We fit out and supply vans, motorhomes and small boats, and owners want to connect a portable solar panel from outside without running cable through a window.
We need a surface-mount solar input socket for the outside wall, with its own weather cover and two leads to the charge controller inside.

1. Volume: 20,000 a year.
2. It takes the panel's plug: genderless two-pole 50 A forklift pattern, red key, 36.5 x 16 x 48 mm, hoods up to 37 mm wide, poles 19 mm apart, 14.7 mm overlap. The socket shows the same face turned over. A plug the wrong way round must not enter.
3. It carries 50 A continuously at up to 48 V DC. The leads are 16 mm² fine-stranded wire and reach at least 130 mm behind the wall face.
4. Our fitters' template cuts a round-ended opening 52 mm wide and 25 mm high, with four screws at 44 x 40 mm. Walls are 16 mm thick or more, and screws must not come through. Fitting is from outside with hand tools.
5. Shut, it stays within 70 mm wide, 75 mm high and 18 mm off the wall. The body reaches no more than 45 mm behind the wall face, leads apart.
6. The cover stays attached, opens with one hand at no more than 40 N, and stays open by itself clear of the plug. It must not come open on the road.
7. Shut, it is watertight from outside to IP68, in sun, rain and sea air, on walls up to 70 °C.
8. The plug goes in and out by hand at under 80 N. The socket withstands 200 N along the plug, both ways.
9. Worn contacts can be changed with hand tools once the socket is off the wall.

We mould plastics and rubber, and have presses, lathes, mills, wire forming and assembly. Outside suppliers cover forging, casting, die cutting, plating, sheet work, extrusion and standard hardware.

**Design reasoning**

## What the numbers demand

The connector is 48 mm long, but only 45 mm is allowed behind the wall and 18 mm in front. It has to stand partly proud, under the cover.

Three loads matter:
- 200 N along the plug, both ways, from the contacts' housing to the screws or the wall.
- The push of a squeezed seal, which tries to open the cover all the time.
- 50 A continuous. In 16 mm² wire that is 3.1 A/mm², so the contacts should stay near that figure.

## Fitting a 48 mm connector into a shallow wall

I put the connector's face 9 mm in front of the wall, so its rear lies 39 mm behind. The cover's inner face is at 14 mm and its outside at 16 mm.

| Choice | Options | Decision |
|---|---|---|
| Connector position | Face level with the wall: 48 mm behind. Face 9 mm proud: 39 mm behind | 9 mm proud; the first breaks the 45 mm limit |
| Cover | Tethered screw cap; sliding shutter; hinged lid | Lid. A cap takes turning and then dangles by the plug; a shutter drags its seal across the opening |
| Keeping the lid shut | Hinge spring alone; hook | Hook. An estimated 6 N of seal push, 29.5 mm below the pin, needs 177 N·mm; a coil that fits round the pin gives a few |
| Body | One moulding; base and carrier welded | Two. One mould would need side pins across for the hinge and others up and down for the connector's fixing |

The price of the split body is a weld that must be watertight.

## A lid that keeps out of the way

The hinge is at the top, so the lid's own weight helps to close it. The pin is 29.5 mm above centre and 10.5 mm off the wall.

The lid needs two open positions. For plugging in, it rests at 82° with a rib between two bumps on its knuckle. Its lower tab is then the nearest thing to the plug. Allowing 2° of sag, the tab hangs 58.7 cos 80° + 9.5 sin 80° = 19.5 mm below the pin, which is 10 mm above centre. The plug reaches 8 mm, so 2 mm is left.

At 82° the lid covers the upper screws, so it also swings past the second bump to a stop at 160° for fitting.

The rib sits on a tongue cut into the flange, 21.5 x 6 x 3 mm. A bump bends it about 1 mm at 18.4 mm from its root: 3 x 3 x 1 / (2 x 18.4²) = 1.3% strain, under the 2.4% or so that snap-fit guides allow dry PA6 in repeated use. The slit round the tongue lies outside the wall gasket.

A 0.4 mm wire coil of 11.7 turns on the pin swings the lid home. Its rate is 190,000 x 0.4⁴ / (64 x 3.6 x 11.7) = 1.8 N·mm per radian, enough to move the lid but not to latch it. A thumb does that.

## Latch against seal

A hook on the lid's lower tab lies behind a ledge in the base. The ledge reaches 1.1 mm over it in the middle and 0.6 mm at the ends, where the tab bows least. The tab is thinned to 1.2 mm so that a pull on the lip bows it until the hook slips off its sloping face.

The seal is a flared silicone lip, because a solid ring would push harder on this hook. The collar's rim presses it by 1.0 of its 4.5 mm, or 22%. Outside water presses the lip onto the collar.

Behind the flange, 1.5 mm foam sits in a 1.0 mm recess. The flange's rim and screw bosses meet the wall and limit the squeeze to a third.

## Carrying 50 A and 200 N

Each contact is a copper blade 6.8 x 2.2 mm, about 14.7 mm² after draft: 50 / 14.7 = 3.4 A/mm². Raised noses on the two halves ride over each other and settle on back ramps of 32°, which hold the plug in. A steel leaf spring presses each contact and also catches its hook; it lies outside the current's path.

Two 3.5 mm pins fix the housing in the carrier's sleeve. With four wall bearings, the thinnest wall sees 50 / (3.5 x 1.6) = 9 MPa. The weld is 153 mm round and 1.5 mm deep: 200 / 230 = 0.9 MPa. In a pull, each screw takes 50 N. The carrier's 1.6 mm floor between neck and collar bends under this load and is the place to watch in a pull test.

## Pieces and how they are made

At 20,000 a year, moulds and press tools are justified.

| Piece | Material | Process | What it asks of the shape |
|---|---|---|---|
| Base | PA6 | injection moulding, two side pins | draft, coring from behind |
| Carrier | PA6 | injection moulding, side pins | tapered sleeve, unbroken sealing rim |
| Lid | PA6 | injection moulding with slides and a lifter | leaning skirt, step above the hook |
| Connector housing | PC V0 | injection moulding, cored from both ends | tunnels that widen to the rear |
| Lid seal | silicone | compression moulding | flash line at the foot |
| Wall gasket | closed-cell foam | die cutting | flat, even thickness |
| Contact (2) | copper ETP | forging, drilling, silver plating | draft, rounded nose |
| Leaf spring (2) | stainless 301 | progressive stamping | one gentle bend |
| Lid spring | stainless 301 | wire coiling | straight legs |
| Hinge pin, retaining pins (2) | stainless 316 | wire, ends and heads formed, knurled | tapered noses |

PA6 bends well for latch and tongue, but its stiffness changes with moisture. The housing is flame-retardant because unplugging under load draws an arc inside it.

Bought: four 3.5 x 19 mm stainless tapping screws and 16 mm² silicone wire. A DC switch for the plus lead, rated to break 63 A at 60 V and with terminals for 16 mm² wire, isn't in the model yet and must be added before release. It is to lie loose in the box, with a label for the wall beside the socket that says to switch off before unplugging. Through the 5 mm flange the screws enter the wall by 14 mm.

## Order of assembly

1. Weld the carrier into the base from the front.
2. Press the leaf springs into the housing, slide it into the sleeve from behind and press in both retaining pins.
3. Put seal and spring in the lid, hold it between the cheeks with the spring wound, and press the hinge pin through.
4. Stick the gasket on.
5. Crimp the leads into the contacts and push these in from behind until they click.
6. On site, open the lid to its stop and drive the screws with sealant. Inside, wire the switch, once added, between the plus lead and the charge controller.

## Check against the brief

| Need | Verdict |
|---|---|
| 20,000 a year | Met by the processes chosen: 20,000 / 250 working days = 80 sets a day, within reach of one tool per piece; not costed |
| Plug fits, one way only | Met: window at least 37.4 mm wide along the hood's path; a plug the wrong way round meets hood against hood |
| 50 A at 48 V | Temperature on a 70 °C wall to be tested; the section carries 3.4 A/mm² at most |
| Leads reach 130 mm | Met: 152.8 mm |
| Template, 16 mm wall | Met: spigot 50.6 x 24 mm, screws 14 mm deep |
| Fitting from outside | Met with the lid at 160° |
| 70 x 75 x 18 mm shut | Met: 60.3 x 68 x 16 mm |
| 45 mm behind | Met: 39 mm |
| Cover stays attached | Met: the hinge pin runs through the lid and is pressed into both cheeks |
| Opens at up to 40 N | To be tested; estimated 11 to 18 N moist, 24 to 39 N dry, which leaves almost nothing to spare |
| Stays open clear of the plug | Clearance met, 2 mm with sag; holding to be tested |
| Stays shut on the road | To be tested at 70 °C; estimated to hold 3.8 N more than the seal's push |
| IP68 shut, sun, sea air, 70 °C | To be tested, once the buyer has named the depth and time, which IP68 leaves to agreement |
| Plug force under 80 N | To be tested; estimated 50 to 60 N |
| 200 N both ways | To be tested; pins, sleeve and weld are lightly loaded, but the bending of the carrier's floor has yet to be worked out |
| Contacts changeable | Access met: the leaf stands 1 mm out each side of the blade for a thin tool; release to be tested |

Weak spots, all still open; the second and third must also pass their tests before release:
- The connector is not sealed in its window, so the socket is not watertight with the lid open, which includes use in rain. We must ask the buyer whether that will do; if not, the housing needs a seal in the carrier, and each lead a seal in the housing, whose tunnels are open from front to rear.
- With a short catch at 70 °C, a ledge of 0.9 mm might hold only about 2 N more than the seal's push of 6 N. At 1.1 mm, hold and opening force both rise to about 1.1 / 0.9 = 1.22 times as much. The latch then holds 8 x 1.22 = 9.8 N, which is 3.8 N more than the seal's push; to use that up, a jolt must reach 3.8 / 0.0137 = 280 m/s² on the 13.7 g lid and seal, or 28 times their weight. But a dry lid may need 32 x 1.22 = 39 N to open, so both must be measured. If it goes over 40 N, the tab's thickness or the hook's slope must change.
- Nothing prevents unplugging under load. The DC switch still to be added in the plus lead can break the 50 A at 48 V first, but only if the owner uses it, and a test must show that the arc stays inside the housing when the switch is forgotten.
- The seal against the wall depends on the fitter's sealant at the screws. Unless the buyer agrees to rely on it, sealing washers must go under the heads.

design.py (build123d, millimetres) builds the pieces and their assembly, and ends with product, the parts list, where each made piece names the folder of its shop programs. Its other words: bodies: what moves as one, the first standing still; joins: how the copies of a body hold; joints: a tree, each at 0 in the pose drawn; after: joints that move first; holds_by: the pair that keeps a setting, or hand, or load; flexible: thin and springy; stops: copies that meet at the end of a range; followers: pushed along until they touch; springs: their two ends; order: each copy with the way it comes from, and how far; show: about six seconds of the product at work; stands: false if it is held, hung or bolted down; mounted: what a wall, door or bench holds; limbs: a latch, tab or flap that bends as part of its piece; yearly: how many are made in a year; spec: the ratings, loads, sizes and flows of such a product; tools: tool points with their payload; harnesses: wires and cables with their ends, holds and runs, cut to length.

FILE: design.py
"""Surface-mount 50 A solar input socket with a sprung, sealed flip lid."""
from functools import cache
from math import atan2, cos, degrees, hypot, radians, sin, tan

from build123d import *


# Pieces are built with X across, Y up and Z out of the wall, from the middle of the connector.
WIDTH, HEIGHT, DEPTH = 60.3, 68, 16
TOP, BOTTOM, FLANGE = 35.5, -29.5, 5
WALL, DRAFT, LEAN, PLAY = 2, 1, 20, 0.2
SLOPE = tan(radians(DRAFT))
FLANGE_TAPER, TOP_R, BOTTOM_R, TOP_ARCH = 0.15, 10.5, 11.5, 0.8
BROW = [(7.5, 35.1, 10), (10, 34.6, 9.3), (12, 33.6, 8), (14, 31.2, 6), (16.5, 26, 4)]  # z, upper edge, corner radius
FLAT_X, FLAT_Y, FLAT_R = 22, 20, 12  # the flat middle of the lid
LIP_X, LIP_Y, LIP_Z, LIP_ROOT_X, LIP_ROOT_Y = 23.3, TOP - HEIGHT, 13.3, 26, -17
CRESCENT, CRESCENT_W, CRESCENT_H = (40, 48.8, 13), 29, 0.8
SCREW_PITCH, SCREW_D, SCREW_L, SCREW_HOLE, HEAD = (44, 40), 3.5, 19, 3.8, (3.3, 2.9)
POCKET_ROWS = [(34, 3.5, 8, (2.4, 1.2)), (-24.3, 4.5, 6, (3.5, 1.2))]  # y, pitch, count, size
RAMP_CORE_PITCH, RAMP_CORE = (56, 26), (1, 10)
CHEEK_WALL, CHEEK_CORE = 3, [(1, 6, 5.4), (12, 4, 3.6)]  # the pin's seat; z, across, high

# Hinge
PIN_Y, PIN_Z, PIN_L = 29.5, 10.5, 53
PIN_D, PIN_NOSE, PIN_TAPER = 2.5, 1.5, 0.25  # thicker behind its 2 mm ends
PRESS = 0.1  # the pins' knurls add 0.2 over their crests and are drawn plain
CHEEK_X, CHEEK_Y, SHOULDER_Y, SHOULDER_R = 17.8, 25.7, 25.1, 1.2
RAMP_X, RAMP_Z, RAMP_END, RAMP_R = 26.8, 9.9, -8.5, 2
TAIL_X, TAIL_R, TAIL_Z = CHEEK_X - PLAY, 4.3, 7.5
NOTCH_X, NOTCH_Y = -15.3, 31
GATE_Y, GATE_PAD = PIN_Y + TAIL_R + PLAY, (3, 1.2)  # a flat for the gate on the lid's tail
HELD, FULL = 82, 160  # lid angles between the bumps and at the stop
SCOOP_R = 5.3  # the hinge's floor rises to a ledge that stops the lid, 2 higher than the flange
RELIEF = [(TAIL_X, 6.3), (22, 6), (25, 5.6), (26.8, 5.2), (27.6, 4.1)]  # x, radius that clears the cheek
SWING_GAP = 0.35  # between that relief and the cheek's edge
KNUCKLE_X, KNUCKLE_W, KNUCKLE_R = -10.3, 6.3, 3
WIRE, COIL_R, COIL_PITCH, COIL_X, SPRING_BAY = 0.4, 1.8, 0.5, -17.2, 2.25
COIL_ANGLE, BASE_LEG, LID_LEG = 11 * 360 + 170 + HELD, 5, 3

# Hold-open: a rib on a springy tongue of the flange drops between two bumps on one knuckle, and brakes the tail beyond them
TONGUE_Y, TONGUE_W, TONGUE_L, TONGUE_T, SLIT = 28.6, 6, 21.5, 3, 1
RIB_R, RIB_W, RIB_REACH, RIB_TILT = 1, 5, 4.5, 0.04  # the rib lies level once the tongue is bent
BUMP_R, BUMP_H, BUMP_PITCH, CREST_R, FLANKS = 1.5, 0.35, 46, 0.7, (-35, 55)  # the flanks between the bumps, from the radius
SAG = 1  # degrees by which the bumps lead, as the open lid sinks in the play of its pin
CAM_ANGLE = radians(HELD + SAG - 90)

# Latch
SKIRT_Y, SKIRT_Z = BOTTOM + FLANGE_TAPER + PLAY * tan(radians(LEAN)), FLANGE + PLAY
TAB_Y, TAB_END, HOOK, HOOK_Z, HOOK_SLOPE = SKIRT_Y + WALL, 1, 0.8, 3, tan(radians(48))
TAB_T, TAB_X, LIFTER_Z = 1.2, 16, TAIL_Z - PLAY  # between its ends the tab is thinned from inside, and the skirt over it too
LEDGE, LEDGE_Z = 1.1, 4.3  # how far the ledge reaches over the hook, and the middle of its crest
LEDGE_ARCH = 0.5  # the ledge falls back toward its ends, where the tab is thicker and bows least
SKIRT_T, BOW_Z = 1.6, 11.5  # the skirt bows about this height as the hook passes

# Carrier and seals; the ovals share their four corner centres
OVAL = (14, 7)
COLLAR_R, COLLAR_T, COLLAR_Z, BEAD_W, BEAD_H = 13.4, 1.9, 10.5, 0.8, 0.3
PLATE, PLATE_R, PLATE_Z, SEAT_Z, SCALLOP_R = (51.6, 45.4), 19, 6.2, 4.4, 4
NECK, SPIGOT, SPIGOT_L = (47.4, 20.8), (50.6, 24), 3
SLEEVE_L, SLEEVE_W, NECK_Z = 39, 32, 3.4
WINDOW, WINDOW_R = (37.6, 17), 1.4  # takes the hoods of plugs up to 37 wide
WELD_R, WELD_W, WELD_H, WELD_BITE = 17.75, 1.2, 1.5, 0.25  # a shear joint, whose bite melts as it is welded
PILOT_H, PILOT_PLAY = 0.5, 0.05  # centres the carrier before the bite touches
STEP_Z = SEAT_Z - WELD_H - PILOT_H - PLAY
CEILING = DEPTH - WALL
GROOVE_W, GROOVE_H, RING_T, RING_Z = 4.2, 3, 1.2, 7.5
SEAL_W, SEAL_H, SEAL_FOOT = 4.7, 4.5, 2.2
SEAL_LIP = [(12.8, 14.3), (11.6, 13.6)]  # outer and inner radii at its root and its tip
RIM, RECESS, GASKET_T, BOSS_D = 1.5, 1, 1.5, 5.4
LANDS = [(TOP, 29, 12, 2), (BOTTOM, 38, 4.4, 2), (BOTTOM, 28, 6.7, 1)]  # edge, width, reach, radius

# Genderless two-pole 50 A forklift plug (SB50 pattern, red key): 36.5 x 48 x 16, overlap 14.7, poles and cable entries 19 apart
PLUG_W, GRIP_H, PLUG_L, PLUG_H, OVERLAP, POLE_PITCH = 35.5, 0.5, 48, 16, 14.7, 19
FACE_Z = PLUG_L - SLEEVE_L
TRAY_W, TRAY_H, TRAY_END, KEY_W, KEY_Y, PLUG_PLAY = 32, 6.1, 1.5, 5.8, 2.4, 0.4
SLOT_Y = KEY_Y - PLUG_PLAY
# Depths count from the connector's face
CHANNEL_W, CHANNEL_H, TUNNEL_W, BARRIER, BARRIER_T = 9.2, 4.5, 11.4, 23, 3
RETAINER_D, RETAINER_L, RETAINER_HEAD, RETAINER_AT = 3.5, 21.5, (5.5, 1.1), (21, 40)
HOOD_L, GRIP_AT, GRIP_PITCH, GRIPS = 18, 34, 6.5, 4
BLADE_W, BLADE_T, BLADE_TIP, CATCH, CATCH_H = 6.8, 2.2, 2.3, 5.5, 0.8
NOSE, NOSE_RAMP = 0.8, 1.3  # the back ramps of two mated noses lie together and hold the plug home
NOSE_FOOT = (OVERLAP + NOSE_RAMP - PLAY) / 2
BARREL_D, BARREL_END, BORE_D, BORE_L = 7.8, 38, 5.5, 11  # standard barrel for 16 mm2; drawn before it is crimped
LEAF_T, LEAF_W, LEAF_BEND, LEAF_END, LEAF_R = 0.7, 8.8, 24.5, 44, 3  # wider than the blade, so that a tool can lift it
ROOT_W, ROOT_L, FORK, BARB, BARB_PITCH, BARBS = 12.4, 18.5, (5.6, 10), 0.3, 2.5, 3
LEAF_Y = BARREL_D / 2 + PLAY
LEAF_ANGLE = degrees(atan2(LEAF_Y - BLADE_T, LEAF_BEND - CATCH - PLAY))
LEAF_L = hypot(LEAF_Y - BLADE_T, LEAF_BEND - CATCH - PLAY)
AMPS, LEAD_MM2 = 50, 16
LEAD_L, STRIPPED = 147.8, 5

UP, DOWN = (Align.CENTER, Align.MIN), (Align.CENTER, Align.MAX)
RIGHT = (Align.MIN, Align.CENTER)
HINGE = Axis((0, PIN_Y, PIN_Z), (1, 0, 0))


def outline(inset=0, top=None, top_r=None):
    """The flange's outline, drawn in by inset."""
    top, bottom, side = top or TOP - inset, BOTTOM + inset, WIDTH / 2 - inset
    with BuildSketch() as sketch:
        with BuildLine():
            sides = Polyline((-side, top - TOP_ARCH), (-side, bottom), (side, bottom), (side, top - TOP_ARCH))
            ThreePointArc(sides @ 1, (0, top), sides @ 0)
        make_face()
        fillet(sketch.vertices().group_by(Axis.Y)[-1], top_r or TOP_R - inset)
        fillet(sketch.vertices().group_by(Axis.Y)[0], BOTTOM_R - inset)
    return sketch.sketch


def plate_outline(grow=0):
    """The carrier's plate, scalloped round the screw heads."""
    with BuildSketch() as sketch:
        RectangleRounded(PLATE[0] + 2 * grow, PLATE[1] + 2 * grow, PLATE_R + grow)
        with GridLocations(*SCREW_PITCH, 2, 2):
            Circle(SCALLOP_R - grow, mode=Mode.SUBTRACT)
        fillet(sketch.vertices(Select.LAST), 3 + grow)
    return sketch.sketch


def gasket_outline(gap=0):
    """The recess behind the flange, less gap all round."""
    with BuildSketch() as sketch:
        add(outline(RIM + gap))
        for edge, width, reach, radius in LANDS:
            with Locations((0, edge)):
                RectangleRounded(width + 2 * gap, 2 * (reach + gap), radius, mode=Mode.SUBTRACT)
        SlotOverall(SPIGOT[0] + 2 * gap, SPIGOT[1] + 2 * gap, mode=Mode.SUBTRACT)
        with GridLocations(*SCREW_PITCH, 2, 2):
            Circle(BOSS_D / 2 + gap, mode=Mode.SUBTRACT)
    return sketch.sketch


def seam_line(shoulder, lift):
    """The seam between base and lid, seen from the side, from the latch up to the cheek."""
    return [(-HEIGHT, FLANGE + lift), (RAMP_END, FLANGE + lift), (shoulder, RAMP_Z + lift)]


def lid_side(shoulder, lift, radius):
    """All that lies on the lid's side of the seam."""
    with BuildSketch() as sketch:
        Polygon(*seam_line(shoulder, lift), (shoulder + DEPTH * SLOPE, RAMP_Z + DEPTH), (-HEIGHT, RAMP_Z + DEPTH), align=None)
        fillet(sketch.vertices().sort_by_distance((shoulder, RAMP_Z))[0], radius)
    return sketch.sketch


def oval(radius):
    return RectangleRounded(OVAL[0] + 2 * radius, OVAL[1] + 2 * radius, radius)


def oval_wall(radius, thickness, z, height, draft):
    """An oval wall with its root at z, which thins toward its rim."""
    with BuildPart() as wall:
        with BuildSketch(Plane.XY.offset(z)):
            oval(radius + thickness / 2)
        extrude(amount=height, taper=draft)
        with BuildSketch(Plane.XY.offset(z)):
            oval(radius - thickness / 2)
        extrude(amount=height, taper=-draft, mode=Mode.SUBTRACT)
    return wall.part


@cache
def crown():
    """The lid's face: flat in the middle, falling away most toward the hinge."""
    with BuildPart() as dome:
        for step in (0, 0.4, 0.8, 1.3, 2.4):
            upper, lower, top, bottom = FLAT_X + 4.5 * step, FLAT_X + 8 * step, FLAT_Y + 11 * step, -FLAT_Y - 20 * step
            with BuildSketch(Plane.XY.offset(DEPTH - 2 * step**2)) as section:
                Polygon((-lower, bottom), (lower, bottom), (upper, top), (-upper, top), align=None)
                fillet(section.vertices().group_by(Axis.Y)[-1], FLAT_R - 4 * step)
                fillet(section.vertices().group_by(Axis.Y)[0], FLAT_R)
        loft()
    return dome.part


@cache
def hull():
    """The outer form that the shut lid shares with the cheeks and ramps of the base."""
    with BuildPart() as lip:
        with BuildSketch(Plane((0, LIP_Y, LIP_Z)).rotated((-6, 0, 0))) as plan:
            Polygon((-LIP_X, 0), (LIP_X, 0), (LIP_ROOT_X, LIP_ROOT_Y - LIP_Y), (-LIP_ROOT_X, LIP_ROOT_Y - LIP_Y), align=None)
            fillet(plan.vertices().group_by(Axis.Y)[0], 9)
        extrude(amount=5, dir=(0, 0, 1))
        fillet(lip.faces().sort_by(Axis.Z)[0].edges().sort_by(Axis.Y)[:-1], 1)
    with BuildPart() as form:
        for z, top, radius in [(FLANGE, None, None), *BROW]:
            with BuildSketch(Plane.XY.offset(z)):
                add(outline(FLANGE_TAPER + (z - FLANGE) * tan(radians(LEAN)), top, radius))
        loft()
        add(lip.part)
        add(crown(), mode=Mode.INTERSECT)
        skirt = form.faces().filter_by(lambda face: 0.3 < face.normal_at().Z < 0.4)
        under_lip = form.faces().filter_by(lambda face: face.normal_at().Z < -0.9).sort_by(Axis.Z)[-1]
        fillet(skirt.edges() & under_lip.edges(), 1)
        front = form.faces().filter_by(lambda face: face.normal_at().Z > 0.85)
        fillet(front.edges() & (form.faces() - front).edges(), 0.5)
    return form.part


@cache
def hollow():
    """The room one wall inside the hull."""
    with BuildPart() as room:
        with BuildSketch(Plane.XY.offset(FLANGE)):
            add(outline(FLANGE_TAPER + SKIRT_T))
        extrude(amount=DEPTH - FLANGE, taper=LEAN)
        with Locations((0, 0, -WALL)):
            add(crown(), mode=Mode.INTERSECT)
    return room.part


def make_base():
    with BuildPart() as stop:
        with BuildSketch(Plane.YZ):
            with Locations((TONGUE_Y + TONGUE_W / 2 + SLIT, FLANGE)):
                Rectangle(SCOOP_R, SCOOP_R, align=Align.MIN)
            with Locations((PIN_Y, PIN_Z)):
                Circle(SCOOP_R, mode=Mode.SUBTRACT)
        extrude(amount=CHEEK_X + PLAY, both=True)
        add(hull(), mode=Mode.INTERSECT)
        add(crown().rotate(HINGE, -FULL), mode=Mode.SUBTRACT)
    with BuildPart() as base:
        # Cheeks and ramps
        add(hull())
        with BuildSketch(Plane.YZ):
            add(lid_side(CHEEK_Y, 0, 1.5))
        extrude(amount=WIDTH, both=True, mode=Mode.SUBTRACT)
        with BuildSketch(Plane.XY.offset(FLANGE)):
            with Locations((0, CHEEK_Y - (RAMP_Z - FLANGE) * SLOPE)):
                RectangleRounded(2 * RAMP_X, HEIGHT, RAMP_R, align=DOWN)
            Rectangle(2 * CHEEK_X, 2 * HEIGHT)
        extrude(amount=DEPTH, taper=-DRAFT, mode=Mode.SUBTRACT)
        with BuildSketch(Plane((0, PIN_Y, PIN_Z)).rotated((100, 0, 0))):
            Polygon(*[(x, radius - SWING_GAP) for x, radius in RELIEF], *RELIEF[::-1], align=None)
            mirror(about=Plane.YZ)
        revolve(axis=HINGE, revolution_arc=60, mode=Mode.SUBTRACT)
        # Flange, the lid's stop, and the spigot that enters the wall
        for z, inset in ((0, 0), (FLANGE, FLANGE_TAPER)):
            with BuildSketch(Plane.XY.offset(z)):
                add(outline(inset))
        loft()
        add(stop.part)
        with BuildSketch():
            SlotOverall(*SPIGOT)
        extrude(amount=-SPIGOT_L, taper=DRAFT)
        # Crescent ribs above and below the carrier, and its seat with a step for the weld bead
        with BuildSketch(Plane.XY.offset(FLANGE)):
            RectangleRounded(*CRESCENT)
            Rectangle(CRESCENT_W, HEIGHT, mode=Mode.INTERSECT)
            add(plate_outline(2 * PLAY), mode=Mode.SUBTRACT)
        extrude(amount=CRESCENT_H)
        with BuildSketch(Plane.XY.offset(SEAT_Z)):
            add(plate_outline(PLAY))
        extrude(amount=FLANGE - SEAT_Z, mode=Mode.SUBTRACT)
        with BuildSketch(Plane.XY.offset(SEAT_Z)):
            oval(WELD_R)
        extrude(amount=STEP_Z - SEAT_Z, mode=Mode.SUBTRACT)
        with BuildSketch(Plane.XY.offset(NECK_Z)):
            SlotOverall(NECK[0] + 2 * PLAY, NECK[1] + 2 * PLAY)
        extrude(amount=-NECK_Z - SPIGOT_L, taper=DRAFT, mode=Mode.SUBTRACT)
        # Gasket recess and coring from behind
        with BuildSketch():
            add(gasket_outline())
        extrude(amount=RECESS, mode=Mode.SUBTRACT)
        with BuildSketch():
            for y, pitch, count, size in POCKET_ROWS:
                with Locations((0, y)), GridLocations(pitch, 0, count, 1):
                    Rectangle(*size)
        extrude(amount=FLANGE - WALL, taper=DRAFT, mode=Mode.SUBTRACT)
        with BuildSketch(), GridLocations(*RAMP_CORE_PITCH, 2, 2):
            Rectangle(*RAMP_CORE)
        extrude(amount=FLANGE - WALL, mode=Mode.SUBTRACT)
        for z, across, high in CHEEK_CORE:
            with BuildSketch(Plane((CHEEK_X + CHEEK_WALL, CHEEK_Y + WALL - PLAY, z))) as pocket:
                with Locations((z * SLOPE, z * SLOPE)):
                    Rectangle(across, high, align=Align.MIN)
                fillet(pocket.vertices().sort_by_distance((across, high))[0], high - 0.5)
        core_out = loft(mode=Mode.SUBTRACT)
        mirror(core_out, Plane.YZ, mode=Mode.SUBTRACT)
        # Detent tongue, whose slit lies outside the gasket and drains forward; its rib; the post for the spring's leg
        tongue = Plane((KNUCKLE_X, TONGUE_Y, FLANGE - TONGUE_T))
        with BuildSketch(tongue) as slit:
            with Locations((-SLIT, 0)):
                Rectangle(TONGUE_L + SLIT, TONGUE_W + 2 * SLIT, align=RIGHT)
            Rectangle(TONGUE_L, TONGUE_W, align=RIGHT, mode=Mode.SUBTRACT)
            fillet(slit.vertices(), 0.45)
        extrude(amount=FLANGE, taper=-DRAFT / 2, mode=Mode.SUBTRACT)
        with BuildSketch(tongue), Locations((-SLIT, 0)):
            Rectangle(TONGUE_L + 2 * SLIT, TONGUE_W + 2 * SLIT, align=RIGHT)
        relief = extrude(amount=-TONGUE_T, taper=-DRAFT, mode=Mode.PRIVATE)
        add(relief.fillet(0.8, relief.edges().group_by(Axis.Z)[-1].group_by(Axis.X)[-1]), mode=Mode.SUBTRACT)
        with BuildSketch(Plane.YZ.offset(KNUCKLE_X + (KNUCKLE_W - RIB_W) / 2)), Locations((PIN_Y, PIN_Z - RIB_REACH + RIB_TILT * RIB_W / 2)):
            Circle(RIB_R)
            Rectangle(2 * RIB_R, 2 * RIB_R, align=DOWN)
        extrude(amount=RIB_W, dir=(1, 0, -RIB_TILT))
        with BuildSketch(Plane((NOTCH_X - 2 * PLAY, PIN_Y - COIL_R - WIRE / 2, FLANGE))):
            Rectangle(3, 1.5, align=Align.MAX)
        extrude(amount=2)
        # Latch notch with its ledge
        with BuildSketch():
            with Locations((0, TAB_Y + HOOK + PLAY)):
                Rectangle(2 * (CHEEK_X + PLAY), FLANGE, align=DOWN)
        extrude(amount=FLANGE, taper=DRAFT, mode=Mode.SUBTRACT)
        with BuildPart():
            with BuildSketch(Plane.YZ), Locations((TAB_Y + HOOK, HOOK_Z)):
                Polygon((0.5, -0.5 * HOOK_SLOPE), (0.5, FLANGE - HOOK_Z), (-LEDGE / 2, FLANGE - HOOK_Z),
                        (-LEDGE, LEDGE_Z + PLAY / 2 - HOOK_Z), (-LEDGE, LEDGE * HOOK_SLOPE), align=None)
            extrude(amount=CHEEK_X + 1, both=True)
            with BuildSketch(), Locations((0, TAB_Y + HOOK - LEDGE)):
                Circle(CHEEK_X**2 / (2 * LEDGE_ARCH), align=UP)
            extrude(amount=FLANGE, mode=Mode.INTERSECT)
        # Holes for the screws and the pin
        with BuildSketch(), GridLocations(*SCREW_PITCH, 2, 2):
            Circle(SCREW_HOLE / 2)
        extrude(amount=FLANGE, mode=Mode.SUBTRACT)
        with BuildSketch(Plane.YZ), Locations((PIN_Y, PIN_Z)):
            Circle((PIN_D - PRESS) / 2)
        extrude(amount=WIDTH, both=True, mode=Mode.SUBTRACT)
        with Locations(Plane((PIN_L / 2, PIN_Y, PIN_Z), z_dir=(1, 0, 0))):
            lead_in = Cone((PIN_D - PRESS) / 2, 1.45, 4, mode=Mode.SUBTRACT)
        mirror(lead_in, Plane.YZ, mode=Mode.SUBTRACT)
    return base.part


def make_lid():
    with BuildPart() as room:
        add(hollow())
        with BuildPart(mode=Mode.SUBTRACT) as knuckles:
            with BuildSketch(Plane((0, PIN_Y - KNUCKLE_R, TAIL_Z))):
                with Locations((KNUCKLE_X, 0), (TAIL_X - KNUCKLE_W + PLAY, 0)):
                    Rectangle(KNUCKLE_W, 2 * TAIL_R, align=Align.MIN)
            extrude(amount=DEPTH - TAIL_Z, taper=-DRAFT)
            fillet(knuckles.edges().group_by(Axis.Z)[0].group_by(Axis.Y)[0], 2.5)
        # The tail's inner wall, on which the spring's leg bears
        with BuildSketch(Plane((0, PIN_Y + SPRING_BAY, TAIL_Z))):
            Rectangle(WIDTH, TAIL_R, align=UP)
        extrude(amount=DEPTH - TAIL_Z, taper=-DRAFT, mode=Mode.SUBTRACT)
        # Groove for the seal; its outer wall runs on round the collar as a splash guard
        add(oval_wall(COLLAR_R + (GROOVE_W + RING_T) / 2, RING_T, CEILING + 1, RING_Z - CEILING - 1, DRAFT), mode=Mode.SUBTRACT)
        add(oval_wall(COLLAR_R - (GROOVE_W + RING_T) / 2, RING_T, CEILING, -GROOVE_H, 0), mode=Mode.SUBTRACT)
    with BuildPart() as lid:
        add(hull())
        with BuildPart(mode=Mode.INTERSECT):
            with BuildSketch(Plane.YZ):
                add(lid_side(SHOULDER_Y, PLAY, SHOULDER_R))
            extrude(amount=WIDTH, both=True)
            with BuildSketch(Plane((0, PIN_Y, PIN_Z))):
                Polygon((TAIL_X, 0), (RELIEF[-1][0], 0), *RELIEF[::-1], align=None)
                mirror(about=Plane.YZ)
            revolve(axis=HINGE, mode=Mode.SUBTRACT)
            # The tail curls round the pin between the cheeks
            with BuildSketch(Plane.YZ):
                with Locations((PIN_Y, PIN_Z)):
                    Circle(TAIL_R)
                    Rectangle(2 * TAIL_R, 2 * TAIL_R, align=(Align.MAX, Align.MIN))
                with Locations((PIN_Y, TAIL_Z)):
                    Rectangle(2 * TAIL_R, TAIL_R, align=DOWN, mode=Mode.SUBTRACT)
            extrude(amount=TAIL_X, both=True)
        add(room.part, mode=Mode.SUBTRACT)
        with Locations((0, GATE_Y, PIN_Z)):
            Box(GATE_PAD[0], 1, GATE_PAD[1], align=(*DOWN, Align.CENTER))
        # Spring bay, notch over the spring's post, the two bumps, and the bore
        with BuildSketch(Plane.YZ.offset(-TAIL_X)), Locations((PIN_Y, PIN_Z)):
            Circle(SPRING_BAY)
            for lean in (-5, 5):
                Rectangle(2 * SPRING_BAY, TAIL_R, rotation=lean, align=DOWN)
        extrude(amount=TAIL_X + KNUCKLE_X, mode=Mode.SUBTRACT)
        with BuildSketch(Plane((NOTCH_X, NOTCH_Y, TAIL_Z))):
            Rectangle(TAIL_R, TAIL_R, align=(Align.MAX, Align.MIN))
        extrude(amount=DEPTH, taper=-DRAFT, mode=Mode.SUBTRACT)
        knuckle = Plane((KNUCKLE_X, PIN_Y, PIN_Z), x_dir=(0, cos(CAM_ANGLE), sin(CAM_ANGLE)), z_dir=(1, 0, 0))
        with BuildSketch(knuckle.offset(PLAY)), Locations((RIB_REACH, 0)):
            Circle(2 * RIB_R)
        extrude(amount=KNUCKLE_W - 2 * PLAY, mode=Mode.SUBTRACT)
        with BuildSketch(knuckle) as cam:
            Circle(KNUCKLE_R - PLAY)
            with PolarLocations(TAIL_R + BUMP_H - BUMP_R, 2, -BUMP_PITCH / 2, 2 * BUMP_PITCH):
                Circle(BUMP_R)
            with Locations(*[Pos(RIB_REACH, 0) * Rot(0, 0, flank) * Pos(TAIL_R / 2, 0) for flank in FLANKS]):
                SlotCenterToCenter(TAIL_R, 2 * RIB_R, mode=Mode.SUBTRACT)
            fillet(cam.vertices().sort_by(Axis.X)[-2:], CREST_R)
        extrude(amount=KNUCKLE_W)
        with BuildSketch(Plane.YZ), Locations((PIN_Y, PIN_Z)):
            Circle((PIN_D + PLAY) / 2)
        extrude(amount=TAIL_X, both=True, mode=Mode.SUBTRACT)
        # Tab with its hook
        with BuildPart() as tab:
            with BuildSketch(Plane.YZ):
                Polygon((SKIRT_Y, SKIRT_Z), (SKIRT_Y + 0.1, TAB_END), (TAB_Y, TAB_END), (TAB_Y + HOOK, HOOK_Z - PLAY),
                        (TAB_Y + HOOK, HOOK_Z), (TAB_Y, HOOK_Z + HOOK * HOOK_SLOPE), (TAB_Y, SKIRT_Z + WALL), align=None)
            extrude(amount=TAIL_X, both=True)
            fillet(tab.faces().sort_by(Axis.Y)[0].edges().sort_by(Axis.Z)[:-1], 0.5)
        with BuildPart(mode=Mode.SUBTRACT):
            with BuildSketch(Plane.YZ):
                inner, root = SKIRT_Y + TAB_T, HOOK_Z + HOOK * HOOK_SLOPE
                Polygon((TAB_Y, root), (TAB_Y + 3, root), (TAB_Y + 3, CEILING), (inner + (CEILING - SKIRT_Z) * tan(radians(LEAN)), CEILING),
                        (inner, SKIRT_Z), (inner, root + (TAB_Y - inner) * HOOK_SLOPE), align=None)
            extrude(amount=TAB_X, both=True)
            with Locations((0, 0, -WALL)):
                add(crown(), mode=Mode.INTERSECT)
        # A step fills the hook's shadow where the mould's lifter ends
        with BuildSketch(Plane.YZ), Locations((TAB_Y + HOOK, LIFTER_Z)):
            Polygon((-TAB_T, 0), (0, 0), (0.1, 3.5), align=None)
        extrude(amount=TAIL_X, both=True)
    return lid.part


def connector_room():
    """The tapered way through the carrier for the connector and the plug's hood."""
    with BuildPart() as room:
        with BuildSketch(-Plane.XY.offset(FLANGE)):
            RectangleRounded(*WINDOW, WINDOW_R)
        extrude(amount=FLANGE + SLEEVE_L, taper=DRAFT / 2)
    return room.part


def make_carrier():
    with BuildPart() as carrier:
        # Plate, and under it the shear joint with its lead-in and pilot, which is welded ultrasonically
        with BuildSketch(Plane.XY.offset(SEAT_Z)):
            add(plate_outline())
        extrude(amount=PLATE_Z - SEAT_Z)
        fillet(carrier.edges().group_by(Axis.Z)[-1], 0.4)
        with BuildSketch(Plane.XY.offset(SEAT_Z)):
            oval(WELD_R + WELD_BITE)
        extrude(amount=-WELD_H - PLAY / 2)
        chamfer(carrier.edges().group_by(Axis.Z)[0], WELD_BITE + PILOT_PLAY)
        extrude(carrier.faces().sort_by(Axis.Z)[0], PILOT_H)
        with BuildSketch(Plane.XY.offset(STEP_Z)):
            oval(WELD_R - WELD_W)
            Rectangle(NECK[0] - 2 * WELD_W, HEIGHT, mode=Mode.INTERSECT)
        extrude(amount=NECK_Z - STEP_Z, mode=Mode.SUBTRACT)
        # Recessed floor, and the collar with the sealing bead on its rim
        with BuildSketch(Plane.XY.offset(FLANGE)):
            oval(COLLAR_R)
        extrude(amount=WALL, mode=Mode.SUBTRACT)
        add(oval_wall(COLLAR_R, COLLAR_T, FLANGE, COLLAR_Z - BEAD_H - FLANGE, 2 * DRAFT))
        fillet(carrier.edges().group_by(Axis.Z)[-1], 0.25)
        add(oval_wall(COLLAR_R, BEAD_W, COLLAR_Z - BEAD_H, BEAD_H, 0))
        fillet(carrier.edges().group_by(Axis.Z)[-1], 0.25)
        # Cored neck, and the sleeve whose open sides clear the connector's grip ribs
        with BuildSketch(-Plane.XY.offset(NECK_Z)):
            SlotOverall(*NECK)
        extrude(amount=NECK_Z + SLEEVE_L, taper=DRAFT)
        with BuildSketch(Plane.XY.offset(-SPIGOT_L)), GridLocations(SLEEVE_W + WIDTH, 0, 2, 1):
            Rectangle(WIDTH, HEIGHT)
        extrude(amount=-SLEEVE_L, taper=-DRAFT, mode=Mode.SUBTRACT)
        add(connector_room(), mode=Mode.SUBTRACT)
        with BuildSketch(Plane.XY.offset(NECK_Z)) as pockets:
            SlotOverall(NECK[0] - 2.8, NECK[1] - 2.8)
            Rectangle(WINDOW[0] + 2.4, HEIGHT, mode=Mode.SUBTRACT)
            Rectangle(WIDTH, 1.2, mode=Mode.SUBTRACT)
            fillet(pockets.vertices(), 0.5)
        extrude(amount=-NECK_Z - SPIGOT_L, taper=-DRAFT, mode=Mode.SUBTRACT)
        with Locations(*[(0, 0, FACE_Z - depth) for depth in RETAINER_AT]):
            Cylinder((RETAINER_D - PRESS) / 2, HEIGHT, rotation=(90, 0, 0), mode=Mode.SUBTRACT)
    return carrier.part


def plug_mouth():
    """The room between hood and tray, which takes the other half's tray, cored on up to the barriers."""
    with BuildPart() as mouth:
        with BuildSketch():
            with Locations((0, PLAY)):
                Rectangle(TRAY_W + 2 * PLUG_PLAY, TRAY_H + PLUG_PLAY + PLAY, align=DOWN)
            with Locations((0, -KEY_Y)):
                Rectangle(KEY_W, PLUG_H, align=DOWN, mode=Mode.SUBTRACT)
        extrude(amount=-OVERLAP, taper=DRAFT / 2)
        with BuildSketch(Plane((0, PLAY, -OVERLAP))), GridLocations(POLE_PITCH, 0, 2, 1):
            Rectangle(CHANNEL_W, TRAY_H, align=DOWN)
        extrude(amount=OVERLAP + BARRIER_T - BARRIER, taper=DRAFT / 2)
    return mouth.part


def plug_tunnels():
    """Each pole's channel, barrel room, spring groove and cable entry"""
    with BuildPart() as tunnels:
        with BuildSketch(Plane((POLE_PITCH / 2, PLAY / 2, -TRAY_END))):
            Rectangle(CHANNEL_W, CHANNEL_H, align=UP)
        extrude(amount=TRAY_END - PLUG_L, taper=-DRAFT / 2)
        with BuildSketch(Plane((POLE_PITCH / 2, 0, -BARRIER))):
            Circle(BARREL_D / 2 + PLAY)
        extrude(amount=BARRIER - PLUG_L, taper=-DRAFT / 2)
        with BuildSketch(Plane((POLE_PITCH / 2, LEAF_Y, ROOT_L - LEAF_END)).rotated((DRAFT / 2, 0, 0))):
            Rectangle(ROOT_W, LEAF_T, align=UP)
        extrude(amount=LEAF_BEND - PLUG_L, taper=-DRAFT / 2)
        with BuildSketch(Plane((POLE_PITCH / 2, 0, -LEAF_END))):
            Circle(TUNNEL_W / 2)
            Rectangle(TUNNEL_W, TUNNEL_W / 2, align=UP)
        extrude(amount=LEAF_END - PLUG_L, taper=-DRAFT / 2)
        mirror(about=Plane.YZ)
    return tunnels.part


def make_housing():
    with BuildPart() as housing:
        # Body and hood, drafted from the middle plane
        for length, keel in ((HOOD_L, 1), (PLUG_L, 4)):
            with BuildSketch() as body:
                Trapezoid(PLUG_W, PLUG_H / 2, 90 - DRAFT, align=UP)
                mirror(about=Plane.XZ)
                fillet(body.vertices().group_by(Axis.Y)[-1], 1)
                fillet(body.vertices().group_by(Axis.Y)[0], keel)
            extrude(amount=length, dir=(0, 0, -1))
        with BuildSketch(Plane.XZ.offset(PLAY)):
            Rectangle(WIDTH, 2 * OVERLAP)
        extrude(amount=-PLUG_H, taper=-DRAFT, mode=Mode.SUBTRACT)
        # Tray with the slot for the other half's key
        with BuildSketch() as tray:
            Trapezoid(TRAY_W, TRAY_H, 90 - DRAFT, align=UP)
            with Locations((0, SLOT_Y)):
                Trapezoid(KEY_W + 2 * PLUG_PLAY + PLAY, TRAY_H, 90 + DRAFT, align=UP, mode=Mode.SUBTRACT)
            fillet(tray.vertices().group_by(Axis.Y)[-1], 0.7)
        extrude(amount=-HOOD_L)
        add(plug_mouth(), mode=Mode.SUBTRACT)
        # Lead-ins, and the notches that let the other half's contacts in
        face = housing.edges().group_by(Axis.Z)[-1]
        chamfer(face.sort_by_distance((0, -KEY_Y, 0))[0], 1.4)
        chamfer(housing.edges().group_by(Axis.Z)[-1].filter_by_position(Axis.Y, -0.5, 0.5), 0.8)
        with BuildSketch(), GridLocations(POLE_PITCH, 0, 2, 1):
            Rectangle(CHANNEL_W, SLOT_Y, align=UP)
        extrude(amount=-WALL, mode=Mode.SUBTRACT)
        add(plug_tunnels(), mode=Mode.SUBTRACT)
        fillet(housing.edges().group_by(Axis.Z)[-1], 0.3)
        # Grip ribs, coring between the poles and fixing holes
        with BuildSketch(Plane.XZ), Locations((0, -GRIP_AT)), GridLocations(PLUG_W, GRIP_PITCH, 2, GRIPS):
            RectangleRounded(2 * GRIP_H, 1.8, 0.3)
        extrude(amount=5.5, both=True, taper=DRAFT)
        with BuildSketch(Plane.XZ.offset(WALL / 2)):
            with Locations((0, -sum(RETAINER_AT) / 2)):
                RectangleRounded(3.6, 11.5, 1)
            with Locations((0, -PLUG_L)):
                RectangleRounded(3.6, 8.5, 1)
        coring = extrude(amount=PLUG_H / 2, taper=-DRAFT, mode=Mode.SUBTRACT)
        mirror(coring, Plane.XZ, mode=Mode.SUBTRACT)
        with BuildSketch(Plane.XZ.offset(KEY_Y + WALL)), Locations((0, 0.5 - HOOD_L)):
            RectangleRounded(2.4, 12, 1, align=UP)
        extrude(amount=PLUG_H / 2, taper=-DRAFT, mode=Mode.SUBTRACT)
        with BuildSketch(Plane.XZ), Locations(*[(0, -depth) for depth in RETAINER_AT]):
            Circle((RETAINER_D + PLAY) / 2)
        extrude(amount=PLUG_H / 2, both=True, taper=-DRAFT / 2, mode=Mode.SUBTRACT)
    return housing.part


def contact_blank():
    """The contact as forged: a blade with nose and hook, set off the barrel's axis so that it can't go in upside down"""
    with BuildPart() as blank:
        with BuildSketch(Plane.YZ) as blade:
            Polygon((0, -BARRIER - 2), (BLADE_T, -BARRIER - 2), (BLADE_T, -CATCH), (BLADE_T + CATCH_H, -CATCH), (BLADE_T + CATCH_H, 0.8 - CATCH),
                    (BLADE_T - PLAY, -BLADE_TIP), (NOSE, -BLADE_TIP), (-NOSE, -CATCH - PLAY), (-NOSE, NOSE_RAMP - NOSE_FOOT), (0, -NOSE_FOOT), align=None)
            fillet(blade.vertices().group_by(Axis.X)[0], 1)
        extrude(amount=BLADE_W, both=True)
        with BuildSketch():
            Trapezoid(BLADE_W, CHANNEL_H, 90 - 3 * DRAFT, align=UP)
            mirror(about=Plane.XZ)
        extrude(amount=BARREL_END, dir=(0, 0, -1), mode=Mode.INTERSECT)
        with BuildSketch(Plane.XZ) as barrel:
            Polygon((0, -BARREL_END), (BARREL_D / 2, PLAY - BARREL_END), (BARREL_D / 2, -BARRIER - PLAY), (0, -BARRIER), align=None)
            chamfer(barrel.vertices().group_by(Axis.X)[-1].sort_by(Axis.Y)[-1], 1)
        revolve(axis=Axis.Z)
    return blank.part


def make_contact():
    with BuildPart() as contact:
        add(contact_blank())
        with BuildSketch(Plane.XY.offset(-BARREL_END)):
            Circle(BORE_D / 2)
        extrude(amount=BORE_L, mode=Mode.SUBTRACT)
    return contact.part


def leaf_edge(length):
    """One edge of the leaf spring, from the fork that lets the barrel in, past the barbs to its tip; x counts from the bend."""
    back, side = LEAF_BEND - LEAF_END, ROOT_W / 2
    fork = [(back + FORK[1], FORK[0] / 4), (back + FORK[1] - FORK[0] / 4, FORK[0] / 2), (back, FORK[0] / 2), (back, side)]
    barbs = [(back + ROOT_L - n * BARB_PITCH, side + y) for n in range(BARBS, 0, -1) for y in (0, BARB)]
    return [*fork, *barbs, (back + ROOT_L, side), (back + ROOT_L, LEAF_W / 2), (length, LEAF_W / 2)]


def make_leaf_spring():
    with BuildPart() as leaf:
        with BuildSketch(Plane.XZ):
            with BuildLine():
                tip = Vector(LEAF_L, 0).rotate(Axis.Z, -LEAF_ANGLE)
                FilletPolyline((LEAF_BEND - LEAF_END, 0), (0, 0), tip, radius=LEAF_R)
                offset(amount=LEAF_T, side=Side.LEFT)
            make_face()
        extrude(amount=TUNNEL_W, both=True)
        with BuildSketch():
            edge = leaf_edge(LEAF_L + 1)
            Polygon(*[(x, -y) for x, y in edge], *edge[::-1], align=None)
        extrude(amount=CHANNEL_H, both=True, mode=Mode.INTERSECT)
    return leaf.part


def make_lid_seal():
    """A chamfered foot that is squeezed into the lid's groove, and a flared lip that water presses onto the collar"""
    with BuildPart() as seal:
        for radii, mode in zip(SEAL_LIP, (Mode.ADD, Mode.SUBTRACT)):
            for radius, depth in zip(radii, (SEAL_FOOT, SEAL_H)):
                with BuildSketch(Plane.XY.offset(-depth)):
                    oval(radius)
            loft(mode=mode)
        add(oval_wall(COLLAR_R, SEAL_W, 0, -SEAL_FOOT, 0))
        chamfer(seal.edges().group_by(Axis.Z)[-1], 0.3)
    return seal.part


def make_gasket():
    with BuildPart() as gasket:
        with BuildSketch():
            add(gasket_outline(PLAY))
        extrude(amount=GASKET_T)
    return gasket.part


def pin_section(diameter, length):
    """Half the section of a shank that ends in a tapered, rounded nose."""
    with BuildSketch() as section:
        Polygon((0, 0), (0, -length), (diameter / 2 - PIN_TAPER, -length), (diameter / 2, PIN_NOSE - length), (diameter / 2, 0), align=None)
        fillet(section.vertices().group_by(Axis.Y)[0].sort_by(Axis.X)[-1], 0.6)
    return section.sketch


def hinge_pin_section():
    with BuildSketch() as section:
        add(pin_section(PIN_D, PIN_L / 2))
        mirror(about=Plane.XZ)
    return section.sketch


def retainer_section():
    with BuildSketch() as section:
        add(pin_section(RETAINER_D, RETAINER_L))
        Rectangle(RETAINER_HEAD[0] / 2, RETAINER_HEAD[1], align=Align.MIN)
        fillet(section.vertices().group_by(Axis.X)[-1], 0.4)
    return section.sketch


def make_hinge_pin():
    with BuildPart() as pin:
        with BuildSketch(Plane.XZ):
            add(hinge_pin_section())
        revolve(axis=Axis.Z)
    return pin.part


def make_lid_spring():
    with BuildPart() as spring:
        with BuildLine() as path:
            Line((COIL_R, BASE_LEG), (COIL_R, 0))
            coil = Helix(COIL_PITCH, COIL_PITCH * COIL_ANGLE / 360, COIL_R, lefthand=True)
            Line(coil @ 1, coil @ 1 + (coil % 1) * LID_LEG)
        with BuildSketch(Plane((COIL_R, BASE_LEG, 0), z_dir=(0, -1, 0))):
            Circle(WIRE / 2)
        sweep(path=path.wire())
    return spring.part


def make_retainer():
    """Pressed in up to its head, through the connector and both walls of the sleeve"""
    with BuildPart() as pin:
        with BuildSketch(Plane.XZ):
            add(retainer_section())
        revolve(axis=Axis.Z)
    return pin.part


def make_screw():
    """Pan-head tapping screw with a cross recess and its four ticks."""
    with BuildPart() as screw:
        with BuildSketch(Plane.XZ) as section:
            Polygon((0, -SCREW_L), (0.35, -SCREW_L), (SCREW_D / 2, 2.8 - SCREW_L), (SCREW_D / 2, 0), (HEAD[0], 0), HEAD, (0, HEAD[1]), align=None)
            fillet(section.vertices().sort_by_distance(HEAD)[0], 1.7)
        revolve(axis=Axis.Z)
        for turn, reach, slot in ((0, 2.1, 0.9), (90, 2.1, 0.9), (45, 1.5, 0.3), (135, 1.5, 0.3)):
            with BuildSketch(Plane.XZ.rotated((0, 0, turn))):
                Polygon((-reach / 4, 0.6), (reach / 4, 0.6), (reach, HEAD[1]), (-reach, HEAD[1]), align=None)
            extrude(amount=slot / 2, both=True, mode=Mode.SUBTRACT)
    return screw.part


# The wall is the plane x = 0, and the lid rests between its bumps.
MOUNT = Pos(0, 0, -BOTTOM) * Plane.YZ.location
PIVOT = MOUNT * Pos(0, PIN_Y, PIN_Z)
LID = PIVOT * Rot(-HELD, 0, 0) * Pos(0, -PIN_Y, -PIN_Z)
COIL = PIVOT * Plane((COIL_X, 0, 0), x_dir=(0, -1, 0), z_dir=(1, 0, 0)).location
PLUG = MOUNT * Pos(0, 0, FACE_Z)
POLES = [PLUG * Pos(side * POLE_PITCH / 2, 0, 0) for side in (-1, 1)]
RETAINERS = [PLUG * Pos(0, NECK[1] / 2 - (depth + NECK_Z - FACE_Z) * SLOPE, -depth) * Rot(-90, 0, 0) for depth in RETAINER_AT]
LEAF = Plane((0, LEAF_Y, -LEAF_BEND), x_dir=(0, 0, 1), z_dir=(0, 1, 0)).location


def at(place, *point):
    return list((place * Pos(*point)).position)


if __name__ == "__main__":
    leaf_spring, contact, retainer, screw = make_leaf_spring(), make_contact(), make_retainer(), make_screw()
    assembly = Compound(children=[
        MOUNT * make_base(),  # Base-1
        MOUNT * make_carrier(),  # Carrier-1
        MOUNT * Pos(0, 0, RECESS - GASKET_T) * make_gasket(),  # Wall gasket-1
        PLUG * make_housing(),  # Connector housing-1
        *[pole * LEAF * leaf_spring for pole in POLES],  # Leaf spring
        *[pole * contact for pole in POLES],  # Contact
        *[place * retainer for place in RETAINERS],  # Retaining pin
        LID * make_lid(),  # Lid-1
        LID * Pos(0, 0, CEILING) * make_lid_seal(),  # Lid seal-1
        COIL * make_lid_spring(),  # Lid spring-1
        PIVOT * Rot(0, 90, 0) * make_hinge_pin(),  # Hinge pin-1
        *[MOUNT * place * Pos(0, 0, FLANGE) * screw for place in GridLocations(*SCREW_PITCH, 2, 2)],  # Screw
    ])

LID_LEG_TIP = at(COIL * Rot(0, 0, -COIL_ANGLE), COIL_R, -LID_LEG, COIL_PITCH * COIL_ANGLE / 360)

product = {
    "name": "Surface-mount 50 A solar input socket",
    "yearly": 20000,
    "pieces": {
        "Base": {"folder": "base", "material": "PA6", "finish": "#2b2b2c plastic"},
        "Carrier": {"folder": "carrier", "material": "PA6", "finish": "#2b2b2c plastic"},
        "Lid": {"folder": "lid", "material": "PA6", "finish": "#2b2b2c plastic"},
        "Lid seal": {"folder": "lid_seal", "material": "silicone", "finish": "black rubber"},
        "Wall gasket": {"folder": "wall_gasket", "material": "foam", "finish": "black rubber"},  # closed-cell EPDM
        "Hinge pin": {"folder": "hinge_pin", "material": "stainless steel 316", "finish": "stainless steel"},  # hard-drawn
        "Lid spring": {"folder": "lid_spring", "material": "stainless spring steel 301", "finish": "stainless steel", "flexible": True},
        "Connector housing": {"folder": "housing", "material": "PC V0", "finish": "#d0202c plastic"},
        "Leaf spring": {"folder": "leaf_spring", "material": "stainless spring steel 301", "finish": "stainless steel", "flexible": True},
        "Contact": {"folder": "contact", "material": "copper ETP", "finish": "silver"},
        "Retaining pin": {"folder": "retaining_pin", "material": "stainless steel 316", "finish": "stainless steel"},
        "Screw": {"bought": "TAPPING 3.5x19", "material": "stainless steel 316", "finish": "blackened steel"},
    },
    "bodies": {"frame": ["Base-1"], "lid": ["Lid-1", "Lid seal-1"]},
    "joins": [
        ["Carrier-1", "Base-1", "weld"],  # ultrasonic
        ["Wall gasket-1", "Base-1", "glue"],  # by its self-adhesive back
        ["Hinge pin-1", "Base-1", "press"],
        ["Lid seal-1", "Lid-1", "press"],
        *[[f"Retaining pin-{n}", "Carrier-1", "press"] for n in (1, 2)],
        *[[f"Leaf spring-{n}", "Connector housing-1", "press"] for n in (1, 2)],  # barbs bite at two edges only
        *[[f"Contact-{n}", f"Leaf spring-{n}", "snap"] for n in (1, 2)],
    ],
    # The lid clicks in between the bumps, and again past the second, clear of the screws; below the first the spring swings it onto the latch
    "joints": [{"name": "lid", "type": "hinge", "on": "frame", "moves": "lid", "at": at(PIVOT, 0, 0, 0), "axis": [0, -1, 0],
                "range": [-HELD, FULL - HELD], "holds_by": ["Base-1", "Lid-1"]}],
    # The seal meets the collar 1 mm before the hook seats, and the skirt meets the flange 0.2 after
    "stops": [{"joint": "lid", "at": -HELD, "between": ["Lid seal-1", "Carrier-1"]},
              {"joint": "lid", "at": FULL - HELD, "between": ["Lid-1", "Base-1"]}],
    "limbs": [
        {"name": "detent", "of": "Base-1", "at": at(MOUNT, KNUCKLE_X + TONGUE_L, TONGUE_Y, FLANGE - TONGUE_T / 2), "axis": [0, 0, -1], "range": [0, 4],
         "box": [[KNUCKLE_X - SLIT / 2, TONGUE_Y - (TONGUE_W + SLIT) / 2, RECESS], [KNUCKLE_X + TONGUE_L, TONGUE_Y + (TONGUE_W + SLIT) / 2, TAIL_Z]]},
        {"name": "latch", "of": "Lid-1", "at": at(LID, 0, TAB_Y + HOOK, BOW_Z), "axis": [0, -1, 0], "range": [0, 7],
         "box": [[-CHEEK_X, BOTTOM, 0], [CHEEK_X, TAB_Y + 2 * WALL, BOW_Z]]},
    ],
    "followers": [{"joint": "detent", "between": ["detent", "Lid-1"], "toward": -1},
                  {"joint": "latch", "between": ["latch", "Base-1"], "toward": -1}],
    "springs": [{"copy": "Lid spring-1", "from": ["frame", at(COIL, COIL_R, BASE_LEG, 0)], "to": ["lid", LID_LEG_TIP]}],
    # Each lead is crimped into its contact before that is pushed in
    "harnesses": [{
        "name": f"{net} lead", "after": f"Contact-{n}",
        "ends": {"barrel": {"on": "Connector housing-1", "drawn": f"Contact-{n}", "by": "crimp contact",
                            "at": at(pole, 0, 0, -BARREL_END), "out": [-1, 0, 0]},
                 "tail": {"by": "open", "at": at(pole, 0, 0, -FACE_Z - LEAD_L - STRIPPED), "out": [1, 0, 0]}},
        "runs": [["barrel", FACE_Z + LEAD_L + STRIPPED - BARREL_END, "tail"]],
        "wires": [[net, "barrel.1", "tail.1", f"{LEAD_MM2} mm2 silicone {colour}", AMPS]],
    } for n, pole, net, colour in zip((1, 2), POLES, ("Plus", "Minus"), ("red", "black"))],
    "order": [
        {"put": ["Base-1"]},
        {"put": ["Carrier-1"], "from": [1, 0, 0], "travel": 60},  # the welding horn sinks it the last 1.5
        {"group": "connector", "steps": [
            {"put": ["Connector housing-1"]},
            {"put": ["Leaf spring-1", "Leaf spring-2"], "from": [-1, 0, 0], "travel": 50}]},
        {"put": ["@connector"], "from": [-1, 0, 0], "travel": 55},
        {"put": ["Retaining pin-1", "Retaining pin-2"], "from": [0, 0, 1], "travel": 40},
        {"group": "flap", "steps": [
            {"put": ["Lid-1"]},
            {"put": ["Lid seal-1"], "from": [-cos(radians(HELD)), 0, -sin(radians(HELD))], "travel": 20},
            {"put": ["Lid spring-1"], "from": [0, -1, 0], "travel": 25}]},
        {"put": ["@flap"], "from": [1, 0, 0], "travel": 30},  # a jig holds the spring wound until the pin is in
        {"put": ["Hinge pin-1"], "from": [0, -1, 0], "travel": 60},
        {"put": ["Wall gasket-1"], "from": [-1, 0, 0], "travel": 45},
        {"put": ["Contact-1", "Contact-2"], "path": [[NOSE_FOOT + BARRIER_T - BARRIER, 0, 0], [0, 0, NOSE], [-40, 0, 0]]},
        {"put": [f"Screw-{n}" for n in (1, 2, 3, 4)], "from": [1, 0, 0], "travel": 25},  # on site, with sealant and the lid fully open
    ],
    "show": [{"move": {"lid": -HELD}, "seconds": 1.5}, {"move": {"lid": FULL - HELD}, "seconds": 3}, {"move": {"lid": 0}, "seconds": 1.5}],
    "spec": {"volts": 48, "amps": AMPS, "hz": 0, "ka": 1, "watts_lost": 3,
             "ip": "IP68",  # from the front only, with the lid shut and sealant on the screws
             "grams": 114,
             "mates": [["Connector housing-1", "forklift plug 50"], ["Base-1", "holes 44 x 40"]],
             "swap": {"pull": [1, 0, 0], "grip": "Base-1", "live": False, "tools": True},
             "loads": [{"on": "Connector housing-1", "newtons": 200, "way": [way, 0, 0]} for way in (-1, 1)]},
    "stands": False,
    "mounted": ["Base-1", *[f"Screw-{n}" for n in (1, 2, 3, 4)]],
}
